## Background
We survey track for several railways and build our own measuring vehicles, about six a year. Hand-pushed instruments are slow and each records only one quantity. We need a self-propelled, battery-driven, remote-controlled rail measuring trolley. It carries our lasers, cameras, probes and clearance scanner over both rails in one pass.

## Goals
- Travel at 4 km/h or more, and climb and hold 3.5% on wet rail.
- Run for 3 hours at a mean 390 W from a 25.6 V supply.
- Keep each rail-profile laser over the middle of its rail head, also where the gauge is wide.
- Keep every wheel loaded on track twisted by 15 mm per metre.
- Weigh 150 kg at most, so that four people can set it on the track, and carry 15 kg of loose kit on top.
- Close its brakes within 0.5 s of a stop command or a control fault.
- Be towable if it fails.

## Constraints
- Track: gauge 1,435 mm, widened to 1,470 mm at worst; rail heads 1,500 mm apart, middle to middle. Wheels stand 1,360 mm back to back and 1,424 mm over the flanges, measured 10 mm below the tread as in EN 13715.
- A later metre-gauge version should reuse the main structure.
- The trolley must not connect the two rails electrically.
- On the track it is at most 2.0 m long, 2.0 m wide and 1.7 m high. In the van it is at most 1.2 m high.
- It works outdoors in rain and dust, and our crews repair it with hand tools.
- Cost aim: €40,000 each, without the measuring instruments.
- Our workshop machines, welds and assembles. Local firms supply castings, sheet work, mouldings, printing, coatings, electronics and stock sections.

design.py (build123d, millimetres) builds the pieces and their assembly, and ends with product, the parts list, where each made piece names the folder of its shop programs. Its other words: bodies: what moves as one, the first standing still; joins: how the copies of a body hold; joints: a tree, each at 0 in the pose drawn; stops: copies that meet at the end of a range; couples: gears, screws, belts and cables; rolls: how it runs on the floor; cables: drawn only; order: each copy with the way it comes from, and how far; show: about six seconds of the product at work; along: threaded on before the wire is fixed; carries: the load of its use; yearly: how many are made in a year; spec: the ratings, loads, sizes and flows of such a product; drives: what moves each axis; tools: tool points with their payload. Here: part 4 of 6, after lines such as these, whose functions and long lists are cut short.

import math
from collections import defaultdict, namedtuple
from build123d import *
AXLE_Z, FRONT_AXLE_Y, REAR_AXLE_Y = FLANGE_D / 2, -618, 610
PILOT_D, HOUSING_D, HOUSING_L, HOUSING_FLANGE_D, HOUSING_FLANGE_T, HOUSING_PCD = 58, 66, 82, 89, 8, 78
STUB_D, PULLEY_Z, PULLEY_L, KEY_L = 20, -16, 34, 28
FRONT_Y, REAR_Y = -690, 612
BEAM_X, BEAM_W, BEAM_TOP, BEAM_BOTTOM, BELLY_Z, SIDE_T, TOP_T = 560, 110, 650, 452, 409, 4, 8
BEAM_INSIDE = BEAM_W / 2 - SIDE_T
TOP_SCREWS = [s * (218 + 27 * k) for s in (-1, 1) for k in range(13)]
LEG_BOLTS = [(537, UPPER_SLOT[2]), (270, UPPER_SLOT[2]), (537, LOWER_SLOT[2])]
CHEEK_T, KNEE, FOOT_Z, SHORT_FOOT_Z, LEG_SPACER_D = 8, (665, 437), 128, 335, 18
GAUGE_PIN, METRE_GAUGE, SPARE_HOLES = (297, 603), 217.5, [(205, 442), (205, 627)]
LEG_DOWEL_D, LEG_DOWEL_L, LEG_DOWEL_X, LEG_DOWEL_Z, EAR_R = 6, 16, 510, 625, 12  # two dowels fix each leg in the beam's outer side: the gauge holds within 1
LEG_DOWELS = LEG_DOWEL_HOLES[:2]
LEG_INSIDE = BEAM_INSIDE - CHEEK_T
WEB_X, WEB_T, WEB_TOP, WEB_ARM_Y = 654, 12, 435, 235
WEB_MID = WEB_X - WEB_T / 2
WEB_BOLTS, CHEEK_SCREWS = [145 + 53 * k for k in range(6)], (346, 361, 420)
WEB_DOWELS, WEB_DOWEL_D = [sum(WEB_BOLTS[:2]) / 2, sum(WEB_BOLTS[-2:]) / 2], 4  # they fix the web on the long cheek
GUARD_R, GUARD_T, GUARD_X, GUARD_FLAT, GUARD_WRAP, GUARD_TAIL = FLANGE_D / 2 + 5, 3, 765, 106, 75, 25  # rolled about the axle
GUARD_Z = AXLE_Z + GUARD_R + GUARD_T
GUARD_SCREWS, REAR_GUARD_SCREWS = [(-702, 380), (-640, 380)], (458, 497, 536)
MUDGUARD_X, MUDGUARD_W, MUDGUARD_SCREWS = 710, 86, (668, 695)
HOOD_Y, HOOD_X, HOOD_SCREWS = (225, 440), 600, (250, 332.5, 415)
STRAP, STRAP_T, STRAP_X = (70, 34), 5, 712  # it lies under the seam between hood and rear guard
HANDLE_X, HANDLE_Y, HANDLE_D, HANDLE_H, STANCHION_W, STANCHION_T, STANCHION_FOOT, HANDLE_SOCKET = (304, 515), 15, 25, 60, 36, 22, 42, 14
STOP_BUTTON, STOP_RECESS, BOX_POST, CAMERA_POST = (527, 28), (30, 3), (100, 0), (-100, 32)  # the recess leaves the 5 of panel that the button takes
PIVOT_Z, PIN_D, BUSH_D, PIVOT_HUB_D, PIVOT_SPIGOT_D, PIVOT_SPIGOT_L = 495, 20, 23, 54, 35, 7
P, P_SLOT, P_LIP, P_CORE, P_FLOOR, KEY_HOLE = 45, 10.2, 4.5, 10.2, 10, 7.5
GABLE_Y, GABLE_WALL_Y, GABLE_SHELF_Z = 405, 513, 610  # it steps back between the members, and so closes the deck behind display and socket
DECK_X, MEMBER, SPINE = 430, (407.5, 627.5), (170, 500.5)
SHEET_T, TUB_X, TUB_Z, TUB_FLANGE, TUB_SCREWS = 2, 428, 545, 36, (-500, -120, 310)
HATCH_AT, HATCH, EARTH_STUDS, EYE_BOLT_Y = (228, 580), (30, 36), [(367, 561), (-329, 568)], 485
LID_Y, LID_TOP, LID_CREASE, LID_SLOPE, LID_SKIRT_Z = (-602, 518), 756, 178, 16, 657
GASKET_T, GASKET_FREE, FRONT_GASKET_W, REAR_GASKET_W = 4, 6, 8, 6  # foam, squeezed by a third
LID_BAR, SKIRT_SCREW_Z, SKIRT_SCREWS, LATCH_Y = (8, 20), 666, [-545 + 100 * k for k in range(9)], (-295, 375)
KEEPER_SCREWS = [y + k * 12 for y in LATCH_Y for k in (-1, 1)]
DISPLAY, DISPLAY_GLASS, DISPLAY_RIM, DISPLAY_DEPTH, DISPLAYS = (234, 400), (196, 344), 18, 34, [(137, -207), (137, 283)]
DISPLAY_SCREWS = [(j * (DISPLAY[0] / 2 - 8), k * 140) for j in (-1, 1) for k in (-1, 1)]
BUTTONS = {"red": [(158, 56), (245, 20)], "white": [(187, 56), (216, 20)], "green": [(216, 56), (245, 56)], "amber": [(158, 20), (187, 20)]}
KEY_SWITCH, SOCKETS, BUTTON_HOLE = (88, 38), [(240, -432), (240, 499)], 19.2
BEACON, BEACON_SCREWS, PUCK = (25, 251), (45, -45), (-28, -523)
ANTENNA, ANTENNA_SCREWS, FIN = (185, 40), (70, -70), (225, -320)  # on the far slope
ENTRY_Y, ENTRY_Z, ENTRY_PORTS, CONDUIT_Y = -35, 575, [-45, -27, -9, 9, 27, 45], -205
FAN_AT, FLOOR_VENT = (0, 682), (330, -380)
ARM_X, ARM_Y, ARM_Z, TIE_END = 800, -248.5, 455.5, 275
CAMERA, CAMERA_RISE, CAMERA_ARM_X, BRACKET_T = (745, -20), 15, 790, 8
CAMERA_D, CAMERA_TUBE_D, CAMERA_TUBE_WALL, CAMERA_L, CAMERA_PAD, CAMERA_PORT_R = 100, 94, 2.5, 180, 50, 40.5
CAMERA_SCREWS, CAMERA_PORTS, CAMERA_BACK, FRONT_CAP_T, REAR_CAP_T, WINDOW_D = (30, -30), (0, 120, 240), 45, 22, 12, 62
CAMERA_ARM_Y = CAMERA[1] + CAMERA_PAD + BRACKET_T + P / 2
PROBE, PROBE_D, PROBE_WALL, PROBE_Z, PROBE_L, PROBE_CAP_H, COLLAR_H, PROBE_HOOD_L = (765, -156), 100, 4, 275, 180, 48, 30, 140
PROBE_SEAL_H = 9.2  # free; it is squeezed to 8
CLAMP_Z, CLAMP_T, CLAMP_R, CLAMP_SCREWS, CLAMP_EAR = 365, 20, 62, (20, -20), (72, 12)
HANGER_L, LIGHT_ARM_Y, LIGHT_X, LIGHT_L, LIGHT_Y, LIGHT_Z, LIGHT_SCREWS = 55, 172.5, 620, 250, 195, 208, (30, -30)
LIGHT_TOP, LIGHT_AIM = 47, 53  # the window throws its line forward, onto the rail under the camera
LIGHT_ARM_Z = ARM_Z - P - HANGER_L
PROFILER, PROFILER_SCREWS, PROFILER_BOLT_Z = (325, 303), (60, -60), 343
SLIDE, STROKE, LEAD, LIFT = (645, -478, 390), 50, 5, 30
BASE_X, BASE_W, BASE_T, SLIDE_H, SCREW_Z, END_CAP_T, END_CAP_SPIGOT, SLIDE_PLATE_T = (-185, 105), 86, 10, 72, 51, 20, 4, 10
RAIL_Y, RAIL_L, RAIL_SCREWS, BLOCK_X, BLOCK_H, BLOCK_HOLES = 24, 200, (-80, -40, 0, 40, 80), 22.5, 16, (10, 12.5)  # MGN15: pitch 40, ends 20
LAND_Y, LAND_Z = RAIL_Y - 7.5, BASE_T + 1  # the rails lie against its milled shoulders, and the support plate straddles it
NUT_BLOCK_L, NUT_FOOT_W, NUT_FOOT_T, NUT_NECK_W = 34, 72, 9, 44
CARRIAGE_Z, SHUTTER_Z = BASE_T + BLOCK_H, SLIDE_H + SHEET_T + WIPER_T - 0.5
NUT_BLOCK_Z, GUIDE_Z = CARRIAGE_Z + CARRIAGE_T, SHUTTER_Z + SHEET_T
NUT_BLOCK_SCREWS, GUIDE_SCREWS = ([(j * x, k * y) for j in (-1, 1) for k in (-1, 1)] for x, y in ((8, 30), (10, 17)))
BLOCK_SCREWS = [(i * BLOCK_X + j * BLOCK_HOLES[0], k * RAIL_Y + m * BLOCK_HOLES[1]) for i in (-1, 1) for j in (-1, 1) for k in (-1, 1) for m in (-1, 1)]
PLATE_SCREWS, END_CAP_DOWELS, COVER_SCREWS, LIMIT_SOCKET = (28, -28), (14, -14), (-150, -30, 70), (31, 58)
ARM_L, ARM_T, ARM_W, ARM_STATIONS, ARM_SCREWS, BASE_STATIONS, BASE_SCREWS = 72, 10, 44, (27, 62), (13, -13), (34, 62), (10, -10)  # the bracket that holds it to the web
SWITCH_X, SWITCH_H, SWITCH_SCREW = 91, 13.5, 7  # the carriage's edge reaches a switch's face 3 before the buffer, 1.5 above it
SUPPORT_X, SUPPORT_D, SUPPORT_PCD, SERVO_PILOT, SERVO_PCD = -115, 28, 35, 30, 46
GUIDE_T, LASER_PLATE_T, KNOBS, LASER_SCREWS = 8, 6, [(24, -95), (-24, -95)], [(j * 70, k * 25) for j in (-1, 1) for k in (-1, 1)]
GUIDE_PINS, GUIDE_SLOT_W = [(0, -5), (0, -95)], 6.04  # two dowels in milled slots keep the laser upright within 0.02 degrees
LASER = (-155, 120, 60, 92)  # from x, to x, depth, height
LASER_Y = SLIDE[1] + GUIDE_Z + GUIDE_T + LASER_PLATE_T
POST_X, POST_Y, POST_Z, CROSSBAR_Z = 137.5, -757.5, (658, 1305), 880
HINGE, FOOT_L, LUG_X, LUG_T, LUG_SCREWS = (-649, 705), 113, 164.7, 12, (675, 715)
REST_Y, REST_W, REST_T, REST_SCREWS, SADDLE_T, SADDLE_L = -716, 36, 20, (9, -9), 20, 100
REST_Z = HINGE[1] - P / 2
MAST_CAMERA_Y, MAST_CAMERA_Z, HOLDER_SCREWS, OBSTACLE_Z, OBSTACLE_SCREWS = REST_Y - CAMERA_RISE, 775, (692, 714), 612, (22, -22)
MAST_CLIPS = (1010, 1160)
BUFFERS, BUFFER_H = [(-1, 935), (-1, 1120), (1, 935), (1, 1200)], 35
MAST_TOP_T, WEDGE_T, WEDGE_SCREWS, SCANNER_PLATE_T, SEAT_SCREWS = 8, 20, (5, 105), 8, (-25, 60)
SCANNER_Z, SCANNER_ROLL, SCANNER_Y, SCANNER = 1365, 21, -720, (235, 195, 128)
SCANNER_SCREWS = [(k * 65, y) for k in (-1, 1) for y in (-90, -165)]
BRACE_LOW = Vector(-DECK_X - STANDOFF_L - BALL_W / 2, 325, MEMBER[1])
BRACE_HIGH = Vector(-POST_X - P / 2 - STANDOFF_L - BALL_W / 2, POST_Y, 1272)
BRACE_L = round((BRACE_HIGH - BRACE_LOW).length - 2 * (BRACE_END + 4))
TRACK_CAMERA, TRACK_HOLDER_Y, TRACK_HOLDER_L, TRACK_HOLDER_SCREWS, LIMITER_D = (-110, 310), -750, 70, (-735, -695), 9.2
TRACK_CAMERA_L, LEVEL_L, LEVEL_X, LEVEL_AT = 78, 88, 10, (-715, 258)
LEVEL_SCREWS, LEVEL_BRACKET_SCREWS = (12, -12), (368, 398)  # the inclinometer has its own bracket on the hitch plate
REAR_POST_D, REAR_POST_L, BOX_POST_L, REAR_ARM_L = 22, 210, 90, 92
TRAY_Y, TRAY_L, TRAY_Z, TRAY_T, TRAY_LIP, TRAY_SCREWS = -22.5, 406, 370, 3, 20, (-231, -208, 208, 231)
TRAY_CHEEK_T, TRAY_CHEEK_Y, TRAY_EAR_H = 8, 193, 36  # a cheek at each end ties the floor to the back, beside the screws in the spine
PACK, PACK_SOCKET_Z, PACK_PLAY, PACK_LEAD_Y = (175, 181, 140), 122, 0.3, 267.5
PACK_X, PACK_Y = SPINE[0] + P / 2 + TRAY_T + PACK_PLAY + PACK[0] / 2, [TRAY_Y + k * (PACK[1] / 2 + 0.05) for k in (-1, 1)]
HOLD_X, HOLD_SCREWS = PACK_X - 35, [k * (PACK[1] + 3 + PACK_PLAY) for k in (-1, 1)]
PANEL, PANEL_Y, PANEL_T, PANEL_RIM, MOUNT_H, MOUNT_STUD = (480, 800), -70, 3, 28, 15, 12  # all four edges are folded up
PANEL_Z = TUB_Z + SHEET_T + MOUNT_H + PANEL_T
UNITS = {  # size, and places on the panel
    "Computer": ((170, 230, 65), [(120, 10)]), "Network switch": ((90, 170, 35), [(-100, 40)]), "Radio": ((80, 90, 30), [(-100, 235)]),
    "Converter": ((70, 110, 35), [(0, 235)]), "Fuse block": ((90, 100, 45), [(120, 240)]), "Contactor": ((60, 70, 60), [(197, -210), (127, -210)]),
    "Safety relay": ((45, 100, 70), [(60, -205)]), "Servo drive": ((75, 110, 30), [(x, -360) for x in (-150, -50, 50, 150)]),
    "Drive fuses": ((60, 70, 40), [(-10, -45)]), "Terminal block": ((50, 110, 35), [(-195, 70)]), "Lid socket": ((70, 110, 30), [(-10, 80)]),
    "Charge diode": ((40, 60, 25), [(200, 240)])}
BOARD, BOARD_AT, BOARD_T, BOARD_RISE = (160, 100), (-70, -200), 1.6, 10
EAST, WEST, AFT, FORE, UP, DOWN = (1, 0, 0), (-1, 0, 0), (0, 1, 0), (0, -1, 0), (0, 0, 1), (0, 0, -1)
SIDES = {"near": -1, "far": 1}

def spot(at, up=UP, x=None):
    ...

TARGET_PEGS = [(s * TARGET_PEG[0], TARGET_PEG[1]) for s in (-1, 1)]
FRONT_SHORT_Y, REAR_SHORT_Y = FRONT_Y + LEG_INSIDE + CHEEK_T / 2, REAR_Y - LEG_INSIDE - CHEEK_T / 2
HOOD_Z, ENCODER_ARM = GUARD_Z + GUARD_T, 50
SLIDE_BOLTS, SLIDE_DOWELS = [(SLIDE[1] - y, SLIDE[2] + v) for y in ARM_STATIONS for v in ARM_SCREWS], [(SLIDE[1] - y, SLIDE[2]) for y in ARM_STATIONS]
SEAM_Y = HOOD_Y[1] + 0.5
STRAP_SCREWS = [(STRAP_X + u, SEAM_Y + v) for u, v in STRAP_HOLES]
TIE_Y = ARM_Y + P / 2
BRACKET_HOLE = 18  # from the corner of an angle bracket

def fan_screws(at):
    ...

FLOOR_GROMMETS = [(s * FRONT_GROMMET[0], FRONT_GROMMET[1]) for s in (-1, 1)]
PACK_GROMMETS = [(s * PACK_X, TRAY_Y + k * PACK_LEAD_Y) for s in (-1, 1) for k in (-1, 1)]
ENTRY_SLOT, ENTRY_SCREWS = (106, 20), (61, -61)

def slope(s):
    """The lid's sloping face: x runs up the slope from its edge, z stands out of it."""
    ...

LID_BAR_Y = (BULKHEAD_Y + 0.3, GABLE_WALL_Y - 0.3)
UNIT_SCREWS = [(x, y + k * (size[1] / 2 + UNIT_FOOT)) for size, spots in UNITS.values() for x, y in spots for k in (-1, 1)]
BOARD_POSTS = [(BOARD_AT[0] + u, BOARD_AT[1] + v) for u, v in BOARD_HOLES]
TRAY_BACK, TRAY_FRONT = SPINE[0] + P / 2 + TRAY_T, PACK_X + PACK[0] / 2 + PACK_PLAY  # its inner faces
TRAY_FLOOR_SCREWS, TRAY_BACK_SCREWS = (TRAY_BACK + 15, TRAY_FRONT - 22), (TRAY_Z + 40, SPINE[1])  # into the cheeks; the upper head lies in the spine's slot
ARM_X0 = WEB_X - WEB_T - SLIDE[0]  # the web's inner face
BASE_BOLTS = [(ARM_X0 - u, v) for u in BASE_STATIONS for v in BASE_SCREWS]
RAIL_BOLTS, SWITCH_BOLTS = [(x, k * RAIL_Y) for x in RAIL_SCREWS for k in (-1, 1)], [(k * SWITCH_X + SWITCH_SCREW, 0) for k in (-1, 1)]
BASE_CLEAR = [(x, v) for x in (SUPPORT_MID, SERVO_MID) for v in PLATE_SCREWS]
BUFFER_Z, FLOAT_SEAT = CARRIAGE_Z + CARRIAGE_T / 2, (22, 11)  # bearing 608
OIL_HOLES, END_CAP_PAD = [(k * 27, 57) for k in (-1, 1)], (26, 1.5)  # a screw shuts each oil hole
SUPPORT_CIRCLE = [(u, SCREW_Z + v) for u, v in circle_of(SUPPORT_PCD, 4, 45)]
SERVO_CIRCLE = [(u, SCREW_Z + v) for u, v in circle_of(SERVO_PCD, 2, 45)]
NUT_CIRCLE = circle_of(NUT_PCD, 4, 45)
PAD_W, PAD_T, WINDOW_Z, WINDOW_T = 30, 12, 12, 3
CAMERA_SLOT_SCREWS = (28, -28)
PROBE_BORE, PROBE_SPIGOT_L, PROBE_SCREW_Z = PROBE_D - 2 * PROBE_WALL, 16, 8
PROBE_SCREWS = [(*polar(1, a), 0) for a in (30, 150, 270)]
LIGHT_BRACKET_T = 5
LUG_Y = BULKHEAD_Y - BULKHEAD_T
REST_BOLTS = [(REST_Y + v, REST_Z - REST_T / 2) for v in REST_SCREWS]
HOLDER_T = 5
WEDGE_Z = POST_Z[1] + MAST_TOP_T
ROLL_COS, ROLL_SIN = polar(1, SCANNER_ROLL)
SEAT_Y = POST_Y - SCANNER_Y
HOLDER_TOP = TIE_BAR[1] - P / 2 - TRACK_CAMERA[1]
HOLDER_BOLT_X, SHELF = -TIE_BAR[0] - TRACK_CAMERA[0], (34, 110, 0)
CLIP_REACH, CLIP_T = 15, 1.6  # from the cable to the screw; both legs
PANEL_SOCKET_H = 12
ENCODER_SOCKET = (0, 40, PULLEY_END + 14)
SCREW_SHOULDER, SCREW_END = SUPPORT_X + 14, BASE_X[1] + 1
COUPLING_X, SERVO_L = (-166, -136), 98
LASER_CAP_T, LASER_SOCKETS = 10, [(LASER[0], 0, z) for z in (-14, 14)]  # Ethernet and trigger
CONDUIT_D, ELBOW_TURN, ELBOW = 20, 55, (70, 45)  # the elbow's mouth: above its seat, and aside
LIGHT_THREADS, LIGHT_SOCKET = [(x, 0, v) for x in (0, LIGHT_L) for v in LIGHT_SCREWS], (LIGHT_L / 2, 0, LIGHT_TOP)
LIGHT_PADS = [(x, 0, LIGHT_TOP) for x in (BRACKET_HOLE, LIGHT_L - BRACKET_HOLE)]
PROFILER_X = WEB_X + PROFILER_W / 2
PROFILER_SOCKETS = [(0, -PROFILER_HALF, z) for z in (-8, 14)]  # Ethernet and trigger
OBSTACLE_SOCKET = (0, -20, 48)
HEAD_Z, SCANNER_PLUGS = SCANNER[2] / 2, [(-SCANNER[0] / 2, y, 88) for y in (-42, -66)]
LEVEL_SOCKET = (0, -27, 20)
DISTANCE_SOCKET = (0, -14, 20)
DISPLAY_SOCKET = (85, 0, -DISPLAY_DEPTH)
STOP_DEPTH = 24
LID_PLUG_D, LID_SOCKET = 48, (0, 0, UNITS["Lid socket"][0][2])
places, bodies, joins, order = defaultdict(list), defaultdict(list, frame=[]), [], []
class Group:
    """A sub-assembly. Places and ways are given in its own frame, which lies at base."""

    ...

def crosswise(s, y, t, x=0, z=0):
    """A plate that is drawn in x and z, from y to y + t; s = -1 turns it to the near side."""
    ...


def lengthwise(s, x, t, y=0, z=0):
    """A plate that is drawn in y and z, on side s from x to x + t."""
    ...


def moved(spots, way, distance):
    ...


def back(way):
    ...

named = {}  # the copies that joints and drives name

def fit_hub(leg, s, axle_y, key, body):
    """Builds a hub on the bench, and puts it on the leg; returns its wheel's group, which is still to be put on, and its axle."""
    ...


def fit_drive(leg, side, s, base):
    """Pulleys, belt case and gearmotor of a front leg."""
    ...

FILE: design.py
def build_leg(side, s, end):
    """end: -1 for the front, 1 for the rear."""
    front, out = end < 0, (s, 0, 0)
    key, beam_y = f"{side} {'front' if front else 'rear'}", FRONT_Y if front else REAR_Y
    leg = Group(key + " leg", "front beam" if front else "frame")
    web = leg.put("Front web" if front else "Rear web", lengthwise(s, WEB_X - WEB_T, WEB_T))
    joins.extend([pin, web, "press"] for pin in leg.put_all("Dowel 4x16", [(s * WEB_MID, beam_y + end * (LEG_INSIDE - CHEEK_T), z) for z in WEB_DOWELS], (0, end, 0), 20))
    named["long cheek", s, beam_y] = leg.put("Long cheek", crosswise(s, beam_y + end * (LEG_INSIDE + CHEEK_T / 2) - CHEEK_T / 2, CHEEK_T), (0, end, 0))
    leg.screws("Cap", 6, 20, (0, end, 0), [(s * WEB_MID, beam_y + end * BEAM_INSIDE, z) for z in WEB_BOLTS if front or abs(z - AXLE_Z) > PILOT_D / 2])
    short_y = FRONT_SHORT_Y if front else REAR_SHORT_Y
    leg.put("Short cheek", crosswise(s, short_y - CHEEK_T / 2, CHEEK_T), back(out))
    leg.screws("Cap", 4, 20, out, [(s * WEB_X, short_y, z) for z in CHEEK_SCREWS])
    wheel, axle = fit_hub(leg, s, FRONT_AXLE_Y if front else REAR_AXLE_Y, key, key + " wheel")
    if front:
        leg.put(f"{side.capitalize()} guard", Location(), out)
        leg.screws("Button", 5, 12, out, [(s * (WEB_X + GUARD_T), y, z) for y, z in GUARD_SCREWS])
        fit_drive(leg, side, s, wheel.base)
    else:
        leg.put("Profile sensor", Pos(s * PROFILER_X, *PROFILER), out)
        seats = [(s * (WEB_X - WEB_T), PROFILER[0] + v, PROFILER_BOLT_Z) for v in PROFILER_SCREWS]
        if s < 0:
            leg.put("P clip 7", spot(seats[0], EAST, DOWN), EAST, 20)  # holds the encoder's cable
            leg.screws("Button", 6, 25, EAST, moved([seats.pop(0)], EAST, CLIP_T))
        leg.screws("Cap", 6, 20, back(out), seats)
        shelf, seats = Group(key + " guard", leg.body), [(s * MUDGUARD_X, y, HOOD_Z) for y in MUDGUARD_SCREWS]
        shelf.put("Rear guard", spot((0, 0, GUARD_Z + GUARD_T * (s < 0)), (0, 0, s), out))
        shelf.put("Mudguard", Pos(s * MUDGUARD_X, 0, 0), DOWN, 30)
        shelf.screws("Button", 6, 16, UP, seats)
        shelf.put_all("Lock nut M6", moved(seats, DOWN, 2 * GUARD_T), DOWN, 15)
        shelf.put("Seam strap", Pos(s * STRAP_X, SEAM_Y, GUARD_Z - STRAP_T), DOWN, 20)
        shelf.screws("Button", 4, 10, UP, [(s * x, y, HOOD_Z) for x, y in STRAP_SCREWS if y > SEAM_Y])
        leg.take(shelf, out, 170)
        leg.put("Sensor hood", spot((0, HOOD_SCREWS[1], HOOD_Z), UP, out), UP)
        leg.screws("Button", 6, 16, UP, [(s * WEB_MID, y, HOOD_Z) for y in HOOD_SCREWS[1:] + REAR_GUARD_SCREWS])
        leg.screws("Button", 4, 10, UP, [(s * x, y, HOOD_Z) for x, y in STRAP_SCREWS if y < SEAM_Y])
    if key == "near rear":
        encoder = Group("encoder", "frame", wheel.base)
        joins.append([encoder.step([encoder.copy("Encoder", Location()), encoder.copy("Encoder hub", Location(), wheel.body)], DOWN, 50)[1], axle, "clamp"])
        encoder.screws("Cap", 5, 16, DOWN, [(ENCODER_ARM, 0, PULLEY_Z - 4)])
        encoder.put_all("Sensor plug", [ENCODER_SOCKET], AFT, 15)
        leg.steps += encoder.steps
    leg.steps += wheel.steps
    for x, z in LEG_BOLTS:
        leg.put("Leg spacer", spot((s * x, beam_y - LEG_INSIDE, z), AFT), UP if z > PIVOT_Z else out, 150)
    return leg


def build_beam_top(end):
    beam_y = FRONT_Y if end < 0 else REAR_Y
    top = Group("front top" if end < 0 else "rear top", "front beam" if end < 0 else "frame", spot((0, beam_y, BEAM_TOP), UP, (-end, 0, 0)))
    top.put("Beam top", Pos(0, 0, -TOP_T))
    for s in (-1, 1):
        handle = Group(f"{top.name} handle {s + 2}", top.body, top.base)
        handle.put("Stanchion", spot((s * (HANDLE_X[0] - STANCHION_T / 2), -HANDLE_Y, 0), (s, 0, 0), (0, s, 0)))
        handle.put("Handle tube", spot((s * (HANDLE_X[0] + STANCHION_T / 2 - HANDLE_SOCKET), -HANDLE_Y, HANDLE_H), (s, 0, 0)), (s, 0, 0), 40)
        handle.put("Stanchion", spot((s * (HANDLE_X[1] + STANCHION_T / 2), -HANDLE_Y, 0), (-s, 0, 0), (0, -s, 0)), (s, 0, 0), 40)
        top.take(handle, UP, 40)
    top.screws("Cap", 8, 25, DOWN, [(s * x, -HANDLE_Y, -TOP_T) for s in (-1, 1) for x in HANDLE_X])
    if end < 0:
        for s in (-1, 1):
            at = Pos(s * STOP_BUTTON[0], STOP_BUTTON[1], 0)
            top.step([top.copy("Stop button", at), top.copy("Stop button head", at)], UP, 70)
            top.put("Fixing ring", at * Pos(0, 0, STOP_RECESS[1] - TOP_T - 6), DOWN, 50)
            top.put("Angled plug", at * spot((0, 0, -STOP_DEPTH), DOWN, (-s, 0, 0)), DOWN, 20)
        return top
    top.put_all("Hole plug", [(s * STOP_BUTTON[0], STOP_BUTTON[1], STOP_RECESS[1] - TOP_T) for s in (-1, 1)], UP, 20)
    top.put_all("Target peg", [(*at, 0) for at in TARGET_PEGS], UP, 20)
    top.put("Camera post", Pos(*CAMERA_POST, 0), UP)
    top.put("Box post", Pos(*BOX_POST, 0), UP)
    top.screws("Cap", 8, 25, DOWN, [(*at, -TOP_T) for at in (CAMERA_POST, BOX_POST)])
    top.put("GNSS receiver", spot((*BOX_POST, BOX_POST_L), UP, WEST), UP, 30)
    top.put("Rear camera arm", spot((*CAMERA_POST, REAR_POST_L), UP, WEST), UP)
    top.screws("Button", 8, 20, UP, [(*CAMERA_POST, REAR_POST_L + HOLDER_T)])
    tip = Pos(*CAMERA_POST, REAR_POST_L) * Pos(REAR_ARM_L, 0, 0)
    top.put("Rear camera", tip, DOWN, 30)
    top.put("Panel nut M19", tip * Pos(0, 0, HOLDER_T), UP, 30)
    return top


def screw_beam_side(group, beam_y, face):
    """The row of screws and the leg bolts on the side that looks along face. The bolts of both sides are tightened once the dowels are in."""
    y, way, outer = beam_y + face * BEAM_W / 2, (0, face, 0), face * beam_y > 0
    bolts = [(s * x, y, z) for s in (-1, 1) for x, z in LEG_BOLTS]
    for s in (-1, 1) if outer else ():
        pins = group.put_all("Pull dowel", [(s * x, y - face * LEG_DOWEL_L, z) for x, z in LEG_DOWELS], way, 25)
        joins.extend([pin, named["long cheek", s, beam_y], "press"] for pin in pins)
    group.screws("Button", 4, 12, way, [(x, y, BEAM_TOP - TOP_T / 2) for x in TOP_SCREWS])
    group.put_all("Washer M8", bolts, way, 10)
    group.screws("Cap", 8, 30, way, moved(bolts, way, 1.6))
    if outer:
        group.put_all("Gauge pin", [(s * GAUGE_PIN[0], y, GAUGE_PIN[1]) for s in (-1, 1)], way, 20)


def build_beam(end):
    """A beam with its top, its legs and the side that faces the deck."""
    beam_y = FRONT_Y if end < 0 else REAR_Y
    beam = Group("front beam" if end < 0 else "rear beam", "front beam" if end < 0 else "frame")
    beam.put("Beam side", crosswise(1, beam_y - end * (BEAM_INSIDE + SIDE_T / 2) - SIDE_T / 2, SIDE_T))
    for side, s in SIDES.items():
        beam.take(build_leg(side, s, end), (s, 0, 0), 350)
    beam.take(build_beam_top(end), UP, 100)
    screw_beam_side(beam, beam_y, -end)
    return beam


def slide_at(s):
    return spot((s * SLIDE[0], *SLIDE[1:]), AFT, (s, 0, 0))


def fit_slide(beam, side, s):
    """The slide is built and run in on the bench, and goes onto the web with its bracket's two dowels as one unit."""
    carriage, spindle, head, base = f"{side} carriage", f"{side} screw", f"{side} head", slide_at(s)
    slide, web = Group(side + " slide", beam.body, base), Group(side + " slide seat", beam.body, base)
    along, on_axis = lambda x: spot((x, 0, 0), EAST, AFT), lambda x: spot((x, 0, SCREW_Z), EAST, AFT)
    bed = slide.put("Slide base", Location())
    bracket = slide.put("Slide bracket", spot((ARM_X0, 0, 0), FORE, EAST), DOWN, 30)
    slide.screws("Cap", 6, 20, DOWN, [(*at, -ARM_T) for at in BASE_BOLTS])
    joins.extend([pin, bracket, "press"] for pin in slide.put_all("Dowel 6x16", [(ARM_X0 - 8, 0, -u) for u in ARM_STATIONS], EAST, 20))
    joins.extend([pin, bed, "press"] for pin in slide.put_all("Dowel 4x12", [(BASE_X[1] - 6, v, BASE_T / 2) for v in END_CAP_DOWELS], EAST, 20))
    slide.put("Support plate", along(SUPPORT_X), UP)
    slide.step([slide.copy("Screw support", on_axis(SUPPORT_X)), slide.copy("Support rings", on_axis(SUPPORT_X), spindle)], WEST, 30)
    slide.screws("Cap", 3, 16, WEST, [(SUPPORT_X - 7, u, z) for u, z in SUPPORT_CIRCLE])
    inner_stop = slide.put("Slide buffer", spot((SUPPORT_X + SLIDE_PLATE_T, 0, BUFFER_Z), EAST), EAST, 30)
    slide.put("Servo plate", along(BASE_X[0]), UP)
    slide.screws("Cap", 5, 20, DOWN, [(*at, 0) for at in BASE_CLEAR])
    slide.put("Panel socket", spot((BASE_X[0], *LIMIT_SOCKET), WEST, UP), WEST, 20)
    motor = Group(side + " servo", beam.body, base)
    servo = motor.step([motor.copy("Servo", on_axis(BASE_X[0])), motor.copy("Servo shaft", on_axis(BASE_X[0]), spindle)])
    coupling = motor.put("Coupling", on_axis(COUPLING_X[0]), EAST, 30, spindle)
    slide.take(motor, WEST, 70)
    slide.screws("Cap", 4, 16, WEST, [(BASE_X[0] - 6, u, z) for u, z in SERVO_CIRCLE])
    for k in (-1, 1):
        slide.put("Guide rail", Pos(0, k * RAIL_Y, BASE_T), UP, 80)
        slide.put("Limit switch", Pos(k * SWITCH_X, 0, LAND_Z), path=[slide.way((-k * 40, 0, 0)), slide.way((0, 0, 80))])
    slide.screws("Cap", 3, 12, UP, [(*at, BASE_T + 5.5) for at in RAIL_BOLTS])
    slide.screws("Cap", 3, 16, UP, [(*at, LAND_Z + 10) for at in SWITCH_BOLTS])
    for x in (-BLOCK_X, BLOCK_X):
        slide.step([slide.copy("Guide block", Pos(x, k * RAIL_Y, BASE_T), carriage) for k in (-1, 1)], EAST, 160)
    plate = slide.put("Carriage plate", Pos(0, 0, CARRIAGE_Z), UP, 60, carriage)
    slide.screws("Countersunk", 3, 12, UP, [(*at, NUT_BLOCK_Z) for at in BLOCK_SCREWS], carriage)
    nut = Group(side + " ball screw", carriage, base)
    nut.put("Nut block", Pos(0, 0, NUT_BLOCK_Z))
    ball = nut.step([nut.copy("Ball nut", on_axis(NUT_BLOCK_L / 2)), nut.copy("Ball screw", on_axis(0), spindle)], EAST, 190)
    nut.screws("Cap", 4, 20, EAST, [(NUT_BLOCK_L / 2 + 10, u, SCREW_Z + v) for u, v in NUT_CIRCLE])
    floating = nut.step([nut.copy("Screw bearing outer ring", on_axis(SCREW_END), beam.body), nut.copy("Screw bearing inner ring", on_axis(SCREW_END), spindle)], EAST, 20)
    slide.take(nut, EAST, 270)
    joins.extend([[floating[1], ball[1], "press"], [coupling, ball[1], "clamp"], [coupling, servo[1], "clamp"]])
    cap = Group(side + " end cap", beam.body, base)
    cap.put("Slide end cap", spot((BASE_X[1] + END_CAP_T, 0, 0), WEST, FORE))
    outer_stop = cap.put("Slide buffer", spot((BASE_X[1], 0, BUFFER_Z), WEST), WEST, 30)
    slide.take(cap, EAST, 40)
    slide.screws("Cap", 5, 30, EAST, [(BASE_X[1] + END_CAP_T, v, BASE_T / 2) for v in PLATE_SCREWS])
    slide.screws("Button", 4, 6, EAST, [(BASE_X[1] + END_CAP_T, *at) for at in OIL_HOLES])
    slide.screws("Cap", 5, 16, UP, [(*at, NUT_BLOCK_Z + NUT_FOOT_T) for at in NUT_BLOCK_SCREWS], carriage)  # tightened with the nut run up to the support
    cover = slide.put("Slide cover", Location(), UP, 90)
    for k in (-1, 1):
        slide.screws("Button", 4, 10, (0, k, 0), [(x, k * (BASE_W / 2 + SHEET_T), BASE_T / 2) for x in COVER_SCREWS])
    joins.append([slide.put("Wiper", Pos(0, 0, SLIDE_H + SHEET_T), UP, 20), cover, "glue"])
    slide.put("Shutter", Pos(0, 0, SHUTTER_Z), UP, 20, carriage)
    x, y, z = s * SLIDE[0], SLIDE[1] + GUIDE_Z, SLIDE[2]
    guide = Group(side + " height guide", carriage)
    track = guide.put("Height guide", crosswise(-1, y, GUIDE_T, x, z))
    joins.extend([pin, track, "press"] for pin in guide.put_all("Dowel 6x12", [(x + u, y + GUIDE_T - 7, z + v) for u, v in GUIDE_PINS], AFT, 20))
    slide.take(guide, UP, 20)
    slide.screws("Countersunk", 5, 20, UP, [(*at, GUIDE_Z + GUIDE_T) for at in GUIDE_SCREWS], carriage)
    web.take(slide, WEST, 30)
    nut_seat, *seats = [(ARM_X0 - ARM_T, s * (SLIDE[2] - v), u - SLIDE[1]) for u, v in SLIDE_BOLTS]
    web.screws("Cap", 6, 20, WEST, seats)
    web.screws("Button", 6, 30, EAST, moved([nut_seat], EAST, ARM_T + WEB_T))
    web.put_all("Lock nut M6", [nut_seat], WEST, 15)
    web.put_all("Motor plug", [(BASE_X[0] - SERVO_L, 0, SCREW_Z)], WEST, 15)
    web.put_all("Sensor plug", [(BASE_X[0] - PANEL_SOCKET_H, *LIMIT_SOCKET)], WEST, 15)
    beam.steps += web.steps
    laser = Group(head, head, spot((x, LASER_Y + LASER[2] / 2, z), UP, (s, 0, 0)))
    named[head] = laser.step([laser.copy("Laser", Location()), laser.copy("Laser cap", Pos(LASER[1] - LASER_CAP_T, 0, 0))])[0]
    laser.put_all("Sensor plug", LASER_SOCKETS, WEST, 15)
    holder = laser.put("Laser plate", laser.base.inverse() * crosswise(-1, y + GUIDE_T, LASER_PLATE_T, x, z), (0, -s, 0), 30)
    laser.screws("Button", 5, 12, (0, -s, 0), [(u, -s * (LASER[2] / 2 + LASER_PLATE_T), v) for u, v in LASER_SCREWS])
    beam.take(laser, AFT, 60)
    washers = beam.put_all("Washer M6", [(x + u, LASER_Y, z + v) for u, v in KNOBS], AFT, 10, carriage)
    knobs = beam.put_all("Height knob", [(x + u, LASER_Y + 1.6, z + v) for u, v in KNOBS], AFT, 25, carriage)
    named[side + " slide"] = dict(servo=servo, ball=ball, plate=plate, stops=(inner_stop, outer_stop), knob=knobs[0], washer=washers[0], holder=holder)


def build_camera(name, base, angled=False):
    """z looks out through the window, x is the mounting pad."""
    camera, half = Group(name, "frame", base), CAMERA_L / 2
    parts = {"Camera tube": Location(), "Camera": Location(), "Camera front cap": Pos(0, 0, half), "Camera window": Pos(0, 0, half + WINDOW_Z), "Camera rear cap": spot((0, 0, -half), DOWN, EAST)}
    camera.step([camera.copy(piece, at) for piece, at in parts.items()])
    camera.put("Elbow gland" if angled else "Gland", spot((0, 0, -half - REAR_CAP_T), DOWN, AFT), DOWN, 20)
    return camera


def build_probe(side, s):
    probe, top = Group(side + " probe", "frame", spot((s * PROBE[0], PROBE[1], PROBE_Z), UP, (s, 0, 0))), PROBE_L
    tube = probe.put("Probe tube", Location())
    collar = Group(side + " probe collar", "frame", probe.base)
    ring_ = collar.put("Probe collar", Location())
    collar.put("Probe seal", Pos(0, 0, -(8 + PROBE_SEAL_H) / 2), UP, 30)
    joins.append([collar.put("Probe window", Pos(0, 0, -COLLAR_H - 6), UP, 60), ring_, "glue"])
    joins.append([collar.put("Probe hood", Pos(0, 0, -COLLAR_H), DOWN, 30), ring_, "glue"])
    probe.take(collar, DOWN, 30)
    joins.append([ring_, tube, "glue"])
    clamp = probe.put("Probe clamp", spot((0, 0, CLAMP_Z - PROBE_Z - s * CLAMP_T / 2), (0, 0, s), EAST), UP, 120)
    joins.append([clamp, tube, "clamp"])
    probe.screws("Cap", 6, 25, (0, s, 0), [(-CLAMP_EAR[0], s * CLAMP_EAR[1], CLAMP_Z - PROBE_Z)])
    cap = Group(side + " probe cap", "frame", probe.base)
    cap.put("Probe cap", Pos(0, 0, top))
    cap.put("Probe sensor", Pos(0, 0, top + 14), DOWN, 50)
    cap.put("Conduit elbow", Pos(0, 0, top + PROBE_CAP_H) * Rot(0, 0, 180 + ELBOW_TURN * s), UP, 20)
    probe.take(cap, UP, 170)
    for way in PROBE_SCREWS:
        probe.screws("Button", 4, 12, way, [(way[0] * PROBE_D / 2, way[1] * PROBE_D / 2, top - PROBE_SCREW_Z)])
    return probe


def fit_sensor_frame(main, side, s):
    out, x, under = (s, 0, 0), s * WEB_MID, ARM_Z - P / 2
    tie = Group(side + " tie", "frame")
    tie.put("Sensor tie", spot((x, TIE_Y, ARM_Z), AFT, EAST))
    tie.slot_screw((x, TIE_Y, ARM_Z), FORE)
    branch = Group(side + " camera arm", "frame")
    arm = branch.put("Camera arm", spot((x + s * P / 2, CAMERA_ARM_Y, ARM_Z), out, AFT))
    branch.slot_screw((x + s * P / 2, CAMERA_ARM_Y, ARM_Z), back(out))
    tie.take(branch, AFT, 250)
    joins.append([tie.put("Profile cap", spot((s * CAMERA_ARM_X, CAMERA_ARM_Y, ARM_Z), out, AFT), out, 20), arm, "press"])
    slots = [(s * CAMERA[0] + u, CAMERA_ARM_Y - P / 2, ARM_Z) for u in CAMERA_SLOT_SCREWS]
    tie.hammer_nuts(8, FORE, EAST, slots)
    tie.put("Camera bracket", crosswise(1, CAMERA[1] + CAMERA_PAD, BRACKET_T, s * CAMERA[0], ARM_Z), FORE)
    tie.screws("Button", 8, 20, FORE, moved(slots, FORE, BRACKET_T))
    tie.take(build_camera(side + " camera", spot((s * CAMERA[0], CAMERA[1], ARM_Z + CAMERA_RISE), DOWN, AFT)), FORE, 60)
    tie.screws("Cap", 5, 16, AFT, [(s * CAMERA[0], CAMERA_ARM_Y - P / 2, ARM_Z + v) for v in CAMERA_SCREWS])
    light = Group(side + " light", "frame")
    light.put("Hanger", spot((x, LIGHT_ARM_Y, under - HANGER_L), UP, EAST))
    light.slot_screw((x, LIGHT_ARM_Y, under), UP)
    light.slot_screw((x, LIGHT_ARM_Y, under - HANGER_L), DOWN)
    light.put("Light arm", spot((s * LIGHT_X, LIGHT_ARM_Y, LIGHT_ARM_Z), out, AFT), out, 60)
    west_end = min(s * LIGHT_X, s * (LIGHT_X + LIGHT_L))
    lamp, ends = Group(side + " lamp", "frame", Pos(west_end, LIGHT_Y, LIGHT_Z)), {-1: west_end, 1: west_end + LIGHT_L}
    lamp.put("Line light", Location())
    lamp.put("Angled plug", spot(LIGHT_SOCKET, UP, FORE), UP, 15)
    for k, inside in ends.items():
        cheek, way, face, top = Group(f"{side} light bracket {k + 2}", "frame"), (k, 0, 0), inside + k * LIGHT_BRACKET_T, LIGHT_Z + LIGHT_TOP
        cheek.put("Light bracket", spot((min(inside, face), 0, 0), EAST, AFT))
        cheek.put("Angle bracket", spot((inside, LIGHT_Y, top), UP, back(way)), back(way), 20)
        cheek.screws("Button", 6, 16, back(way), [(inside - 4 * k, LIGHT_Y, top + BRACKET_HOLE)])
        cheek.put_all("Lock nut M6", [(face, LIGHT_Y, top + BRACKET_HOLE)], way, 15)
        lamp.take(cheek, way, 50)
        lamp.screws("Button", 5, 16, way, [(face - west_end, 0, v) for v in LIGHT_SCREWS])
    lamp.screws("Button", 6, 16, UP, moved(LIGHT_PADS, UP, 4))
    light.take(lamp, DOWN, 80)
    for k, inside in ends.items():
        light.core_screws((k, 0, 0), [(inside + k * LIGHT_BRACKET_T, LIGHT_ARM_Y, LIGHT_ARM_Z)])
    tie.take(light, AFT, 135)
    main.put("Tie spacer", Pos(x, HOOD_SCREWS[0], HOOD_Z), UP)
    main.take(tie, out, 320)
    main.put_all("Sensor plug", [(s * PROFILER_X, PROFILER[0] + y, PROFILER[1] + z) for _, y, z in PROFILER_SOCKETS], FORE, 15)
    fit_angle_bracket(main, (x + s * P / 2, TIE_Y, ARM_Z), AFT, out, (EAST, AFT))
    main.screws("Cap", 6, 90, UP, [(x, HOOD_SCREWS[0], ARM_Z + P_FLOOR)])  # its head bears on the slot's floor
    joins.append([main.put("Profile cap", spot((s * ARM_X, ARM_Y, ARM_Z), out, AFT), out, 20), "Cross arm-1", "press"])
    slots = [(s * PROBE[0] + u, TIE_Y, ARM_Z) for u in CLAMP_SCREWS]
    main.hammer_nuts(8, AFT, EAST, slots)
    main.put("Probe bracket", crosswise(1, TIE_Y, BRACKET_T, s * PROBE[0], ARM_Z), AFT, 30)
    main.screws("Button", 8, 20, AFT, moved(slots, AFT, BRACKET_T))
    main.take(build_probe(side, s), out, 170)
    main.screws("Cap", 6, 16, FORE, [(s * PROBE[0] + u, TIE_Y, CLAMP_Z) for u in CLAMP_SCREWS])


def fit_batteries(main, s):
    out = (s, 0, 0)
    slots = [(s * (SPINE[0] + P / 2), TRAY_Y + v, SPINE[1]) for v in TRAY_SCREWS]
    main.hammer_nuts(8, out, AFT, slots)
    tray, cheeks = Group(f"tray {s + 2}", "frame", spot((0, TRAY_Y, 0), UP, out)), (-TRAY_CHEEK_Y, TRAY_CHEEK_Y)
    tray.put("Battery tray", Location())
    tray.step([tray.copy("Tray cheek", crosswise(1, y - TRAY_CHEEK_T / 2, TRAY_CHEEK_T)) for y in cheeks], UP)
    tray.screws("Button", 5, 12, DOWN, [(x, y, TRAY_Z - TRAY_T) for y in cheeks for x in TRAY_FLOOR_SCREWS])
    tray.screws("Button", 5, 16, WEST, [(TRAY_BACK - TRAY_T, y, z) for y in cheeks for z in TRAY_BACK_SCREWS])
    main.take(tray, out, 250)
    main.put_all("Washer M8", moved(slots, out, TRAY_T), out, 10)
    main.screws("Button", 8, 16, out, moved(slots, out, TRAY_T + 1.6))
    for k, y in zip((-1, 1), PACK_Y):
        main.put("Battery", spot((s * PACK_X, y, TRAY_Z), UP, (k, 0, 0)), path=[[0, 0, 18], [s * 200, 0, 0]])
    main.put("Hold down bar", Pos(s * HOLD_X, TRAY_Y, TRAY_Z + PACK[2]), path=[[0, 0, 10], [s * 215, 0, 0]])
    main.screws("Cap", 6, 150, DOWN, [(s * HOLD_X, TRAY_Y + v, TRAY_Z - TRAY_T) for v in HOLD_SCREWS])
    for k, y in zip((-1, 1), PACK_Y):
        main.put_all("Battery plug", [(s * PACK_X, y + k * PACK[1] / 2, TRAY_Z + PACK_SOCKET_Z)], (0, k, 0), 15)


def build_tub():
    tub = Group("tub", "frame")
    sheet = tub.put("Tub", Location())
    tub.put("Air filter", spot((*FLOOR_VENT, TUB_Z), DOWN, EAST), DOWN, 30)
    tub.screws("Button", 4, 10, UP, [(*at, TUB_Z + SHEET_T) for at in fan_screws(FLOOR_VENT)])
    joins.append([tub.put("Blanking plug", spot((-TUB_X, *HATCH_AT), WEST, AFT), WEST, 20), sheet, "glue"])
    tub.screws("Button", 6, 12, WEST, [(-TUB_X, *at) for at in EARTH_STUDS])
    tub.put_all("Lock nut M6", [(SHEET_T - TUB_X, *at) for at in EARTH_STUDS], EAST, 15)
    tub.put_all("Large grommet", [(*at, TUB_Z) for at in FLOOR_GROMMETS], UP)
    tub.put_all("Small grommet", [(*at, TUB_Z) for at in PACK_GROMMETS], UP)
    for s in (-1, 1):
        out = (s, 0, 0)
        tub.put("Cable entry", spot((s * TUB_X, ENTRY_Y, ENTRY_Z), out, AFT), out)
        tub.screws("Button", 4, 10, back(out), [(s * (TUB_X - SHEET_T), ENTRY_Y + v, ENTRY_Z) for v in ENTRY_SCREWS])
        tub.put("Conduit fitting", spot((s * TUB_X, CONDUIT_Y, ENTRY_Z), out, AFT), out, 30)
        tub.put("Panel nut M25", spot((s * (TUB_X - SHEET_T), CONDUIT_Y, ENTRY_Z), back(out), AFT), back(out), 30)
    return tub


def build_electronics():
    panel = Group("electronics", "frame", Pos(0, 0, PANEL_Z))
    sheet = panel.put("Electronics panel", Pos(0, 0, -PANEL_T))
    joins.extend([nut, sheet, "press"] for nut in panel.put_all("Clinch nut", [(*at, -PANEL_T) for at in UNIT_SCREWS], DOWN, 10))
    for name, (_, spots) in UNITS.items():
        panel.step([panel.copy(name, Pos(*at, 0)) for at in spots], UP)
    panel.screws("Button", 4, 10, UP, [(*at, 2) for at in UNIT_SCREWS])
    panel.put("Lid plug", Pos(*UNITS["Lid socket"][1][0], LID_SOCKET[2]), UP, 20)
    panel.put_all("Board standoff", [(*at, 0) for at in BOARD_POSTS], UP)
    panel.put("Control board", Pos(*BOARD_AT, BOARD_RISE), UP)
    panel.screws("Cap", 3, 6, UP, [(*at, BOARD_RISE + BOARD_T) for at in BOARD_POSTS])
    return panel

def build_lid():
    lid, near, far = Group("lid", "frame"), Group("near slope", "frame", slope(-1)), Group("far slope", "frame", slope(1))
    sheet = lid.put("Lid", Location())
    for s in (-1, 1):
        out, x = (s, 0, 0), s * (DECK_X - SHEET_T - LID_BAR[0] / 2)
        bar = lid.put("Lid bar", spot((x, 0, BEAM_TOP + GASKET_T + LID_BAR[1] / 2), AFT, WEST), DOWN)
        lid.screws("Button", 4, 12, out, [(s * DECK_X, y, SKIRT_SCREW_Z) for y in SKIRT_SCREWS])
        for y in LATCH_Y:
            lid.put("Keeper", spot((s * DECK_X, y, SKIRT_SCREW_Z), UP, out), out)
        lid.screws("Button", 4, 16, out, [(s * (DECK_X + 3), y, SKIRT_SCREW_Z) for y in KEEPER_SCREWS])
        joins.append([lid.put("Lid gasket", Pos(x, sum(LID_BAR_Y) / 2, BEAM_TOP + GASKET_T - GASKET_FREE), DOWN), bar, "glue"])
    for u, y in DISPLAYS:
        joins.append([*near.step([near.copy("Display", Pos(u, y, 0)), near.copy("Display glass", Pos(u, y, 4))], UP, 60), "glue"])
        near.screws("Button", 4, 6, DOWN, [(u + du, y + dy, -SHEET_T) for du, dy in DISPLAY_SCREWS])
        near.put("Angled plug", Pos(u, y, 0) * spot(DISPLAY_SOCKET, DOWN, EAST), DOWN, 15)
    controls = {f"{colour.capitalize()} button": spots for colour, spots in BUTTONS.items()} | {"Key switch": [KEY_SWITCH], "Capped socket": SOCKETS}
    for piece, spots in controls.items():
        for at in spots:
            near.put(piece, Pos(*at, 0), UP, 45)
            near.put("Panel nut M19", Pos(*at, -SHEET_T - 4), DOWN, 40)
    far.put("Antenna", Pos(ANTENNA[0], -ANTENNA[1], 0), UP)
    far.screws("Button", 4, 10, DOWN, [(ANTENNA[0], v - ANTENNA[1], -SHEET_T) for v in ANTENNA_SCREWS])
    far.put("Fin antenna", Pos(FIN[0], -FIN[1], 0), UP, 30)
    far.put("Panel nut M19", Pos(FIN[0], -FIN[1], -SHEET_T - 4), DOWN, 30)
    lid.steps += near.steps + far.steps
    for piece, y, width in (("Front gasket", LUG_Y, FRONT_GASKET_W), ("Rear gasket", GABLE_WALL_Y + (SHEET_T - REAR_GASKET_W) / 2, REAR_GASKET_W)):
        joins.append([lid.put(piece, crosswise(1, y, width), DOWN), sheet, "glue"])
    lid.step([lid.copy("Beacon", Pos(*BEACON, LID_TOP)), lid.copy("Beacon lens", Pos(*BEACON, LID_TOP + 34))], UP)
    lid.screws("Button", 4, 10, DOWN, [(BEACON[0] + u, BEACON[1], LID_TOP - SHEET_T) for u in BEACON_SCREWS])
    joins.append([lid.put("GNSS antenna", Pos(*PUCK, LID_TOP), UP), sheet, "glue"])
    return lid


def fit_angle_bracket(group, corner, face, leg, slots):
    """A bracket on the face that looks along face; its foot runs along leg. slots: the way of each slot that it is screwed to, or None for a plate with a nut behind it."""
    seats = [(Vector(corner) + Vector(leg) * BRACKET_HOLE, face), (Vector(corner) + Vector(face) * BRACKET_HOLE, leg)]
    for (at, way), along in zip(seats, slots):
        if along:
            group.hammer_nuts(6, way, along, [at])
    group.put("Angle bracket", spot(corner, face, leg), (Vector(face) + Vector(leg)).normalized(), 30)
    for (at, way), along in zip(seats, slots):
        group.screws("Button", 6, 16, way, moved([at], way, 4))


SCANNER_AT = spot((0, SCANNER_Y, SCANNER_Z), (-ROLL_SIN, 0, ROLL_COS), (ROLL_COS, 0, ROLL_SIN))


def build_mast():
    mast = Group("mast", "mast")
    mast.put("Crossbar", spot((P / 2 - POST_X, POST_Y, CROSSBAR_Z), EAST, AFT))
    for s in (-1, 1):
        mast.put("Mast post", spot((s * POST_X, POST_Y, POST_Z[0]), UP, EAST), (s, 0, 0))
        for k in (-1, 1):
            fit_angle_bracket(mast, (s * (POST_X - P / 2), POST_Y, CROSSBAR_Z + k * P / 2), (0, 0, k), (-s, 0, 0), (EAST, UP))
        foot, heel = Group(f"mast foot {s + 2}", "mast"), (s * POST_X, POST_Y + P / 2, HINGE[1])
        foot.put("Mast foot", spot(heel, AFT, EAST))
        foot.slot_screw(heel, FORE)
        mast.take(foot, DOWN, 80)
    seats = [(s * POST_X, POST_Y + P / 2, z) for s, z in BUFFERS]
    mast.hammer_nuts(8, AFT, UP, seats)
    mast.put_all("Mast buffer", seats, AFT, 25)
    seats = [(P / 2 - POST_X, POST_Y, z) for z in MAST_CLIPS]
    mast.hammer_nuts(6, EAST, UP, seats)
    mast.step([mast.copy("P clip 13", spot(at, EAST, AFT)) for at in seats], EAST, 20)
    mast.screws("Button", 6, 12, EAST, moved(seats, EAST, CLIP_T))
    seat = (-POST_X - P / 2, POST_Y, BRACE_HIGH.Z)
    mast.hammer_nuts(8, WEST, UP, [seat])
    mast.put_all("Brace standoff", [seat], WEST, 25)
    head = Group("mast head", "mast")
    head.put("Mast top", Pos(0, POST_Y, POST_Z[1]))
    head.put("Scanner wedge", crosswise(1, POST_Y - WEDGE_T / 2, WEDGE_T, z=WEDGE_Z), UP)
    head.screws("Cap", 6, 20, DOWN, [(x, POST_Y, POST_Z[1]) for x in WEDGE_SCREWS])
    mast.take(head, UP, 30)
    mast.core_screws(UP, [(s * POST_X, POST_Y, WEDGE_Z) for s in (-1, 1)])
    top = Group("scanner", "mast", SCANNER_AT)
    top.put("Scanner plate", Pos(0, 0, -SCANNER_PLATE_T), UP)
    top.screws("Countersunk", 6, 20, UP, [(u, SEAT_Y, 0) for u in SEAT_SCREWS])
    top.step([top.copy("Scanner", Location()), top.copy("Scanner head", spot((0, -SCANNER[1], HEAD_Z), FORE, EAST), "scanner head")], UP)
    top.put_all("Sensor plug", SCANNER_PLUGS, WEST, 15)
    top.screws("Cap", 6, 16, DOWN, [(*at, -SCANNER_PLATE_T) for at in SCANNER_SCREWS])
    mast.steps += top.steps
    return mast


def build_mast_seat():
    seat = Group("mast seat", "frame")
    seat.put("Mast rest", Pos(0, REST_Y, REST_Z - REST_T))
    for s in (-1, 1):
        seat.put("Mast lug", lengthwise(s, LUG_X, LUG_T), (s, 0, 0))
        seat.screws("Cap", 6, 25, (s, 0, 0), [(s * (LUG_X + LUG_T), y, z) for y, z in REST_BOLTS])
    seat.put("Camera saddle", spot((-SADDLE_T / 2, REST_Y, REST_Z), EAST, AFT), UP)
    seat.screws("Cap", 5, 30, DOWN, [(0, REST_Y + v, REST_Z - REST_T) for v in REST_SCREWS])
    seat.take(build_camera("mast camera", spot((0, MAST_CAMERA_Y, MAST_CAMERA_Z), FORE, DOWN), True), UP, 60)
    seat.screws("Cap", 5, 50, DOWN, [(0, REST_Y + v, REST_Z) for v in CAMERA_SCREWS])
    return seat


def build_obstacle_sensor():
    y = REST_Y - SADDLE_L / 2
    sensor = Group("obstacle sensor", "frame")
    sensor.put("Sensor holder", crosswise(1, y - HOLDER_T, HOLDER_T))
    sensor.step([sensor.copy(piece, Pos(0, y - HOLDER_T, OBSTACLE_Z)) for piece in ("Obstacle sensor", "Obstacle window")], FORE)
    sensor.screws("Button", 4, 12, AFT, [(u, y, OBSTACLE_Z) for u in OBSTACLE_SCREWS])
    sensor.put("Angled plug", Pos(0, y - HOLDER_T, OBSTACLE_Z) * Pos(OBSTACLE_SOCKET), UP, 15)
    return sensor


def build_track_camera():
    unit = Group("track camera", "frame", spot((TRACK_CAMERA[0], TRACK_HOLDER_Y, TRACK_CAMERA[1]), AFT, WEST))
    unit.put("Track camera holder", Location())
    unit.step([unit.copy("Track camera", spot((0, 0, 0), DOWN)), unit.copy("Track camera glass", spot((0, 0, -8), DOWN))], DOWN, 90)
    unit.put("Panel nut M50", Pos(0, 0, TRACK_HOLDER_L), UP, 15)
    unit.put_all("Sensor plug", [(0, 0, TRACK_CAMERA_L)], UP, 15)
    seat = spot((-74, SHELF[2], 15), AFT, EAST)
    unit.put("Distance sensor", seat, DOWN, 40)
    unit.put("Sensor plug", seat * spot(DISTANCE_SOCKET, FORE), UP, 15)
    unit.screws("Button", 4, 16, FORE, [(-u, SHELF[2] - 8, 15) for u in (52, 96)])
    unit.put_all("Short limiter", [(-HOLDER_BOLT_X, HOLDER_TOP - 8, y - TRACK_HOLDER_Y) for y in TRACK_HOLDER_SCREWS], AFT, 15)
    return unit


def build_level():
    level, at = Group("inclinometer", "frame"), spot((LEVEL_X, *LEVEL_AT), WEST, DOWN)
    level.put("Level bracket", lengthwise(1, LEVEL_X, BRACKET_T))
    level.put("Inclinometer", at, WEST, 30)
    level.screws("Cap", 5, 16, EAST, [(LEVEL_X + BRACKET_T, LEVEL_AT[0], LEVEL_AT[1] + v) for v in LEVEL_SCREWS])
    level.put("Sensor plug", at * spot(LEVEL_SOCKET, FORE), AFT, 15)
    return level


def build_brace():
    along = (BRACE_HIGH - BRACE_LOW).normalized()
    across = (Vector(EAST) - along * along.X).normalized()
    brace = Group("brace", "frame")
    tube = brace.put("Brace tube", spot((BRACE_LOW + BRACE_HIGH) / 2 - along * BRACE_L / 2, along))
    for k, eye in ((-1, BRACE_LOW), (1, BRACE_HIGH)):
        way, end = along * k, (BRACE_LOW + BRACE_HIGH) / 2 + along * k * BRACE_L / 2
        joins.append([brace.put("Brace plug", spot(end, way), tuple(way), 40), tube, "glue"])
        brace.put("Thin nut M10", spot(end + way * 4, way), tuple(way), 20)
        brace.step([brace.copy("Rod end", spot(eye, way, across.cross(way))), brace.copy("Rod end ball", spot(eye, EAST))], tuple(way), 50)
    return brace
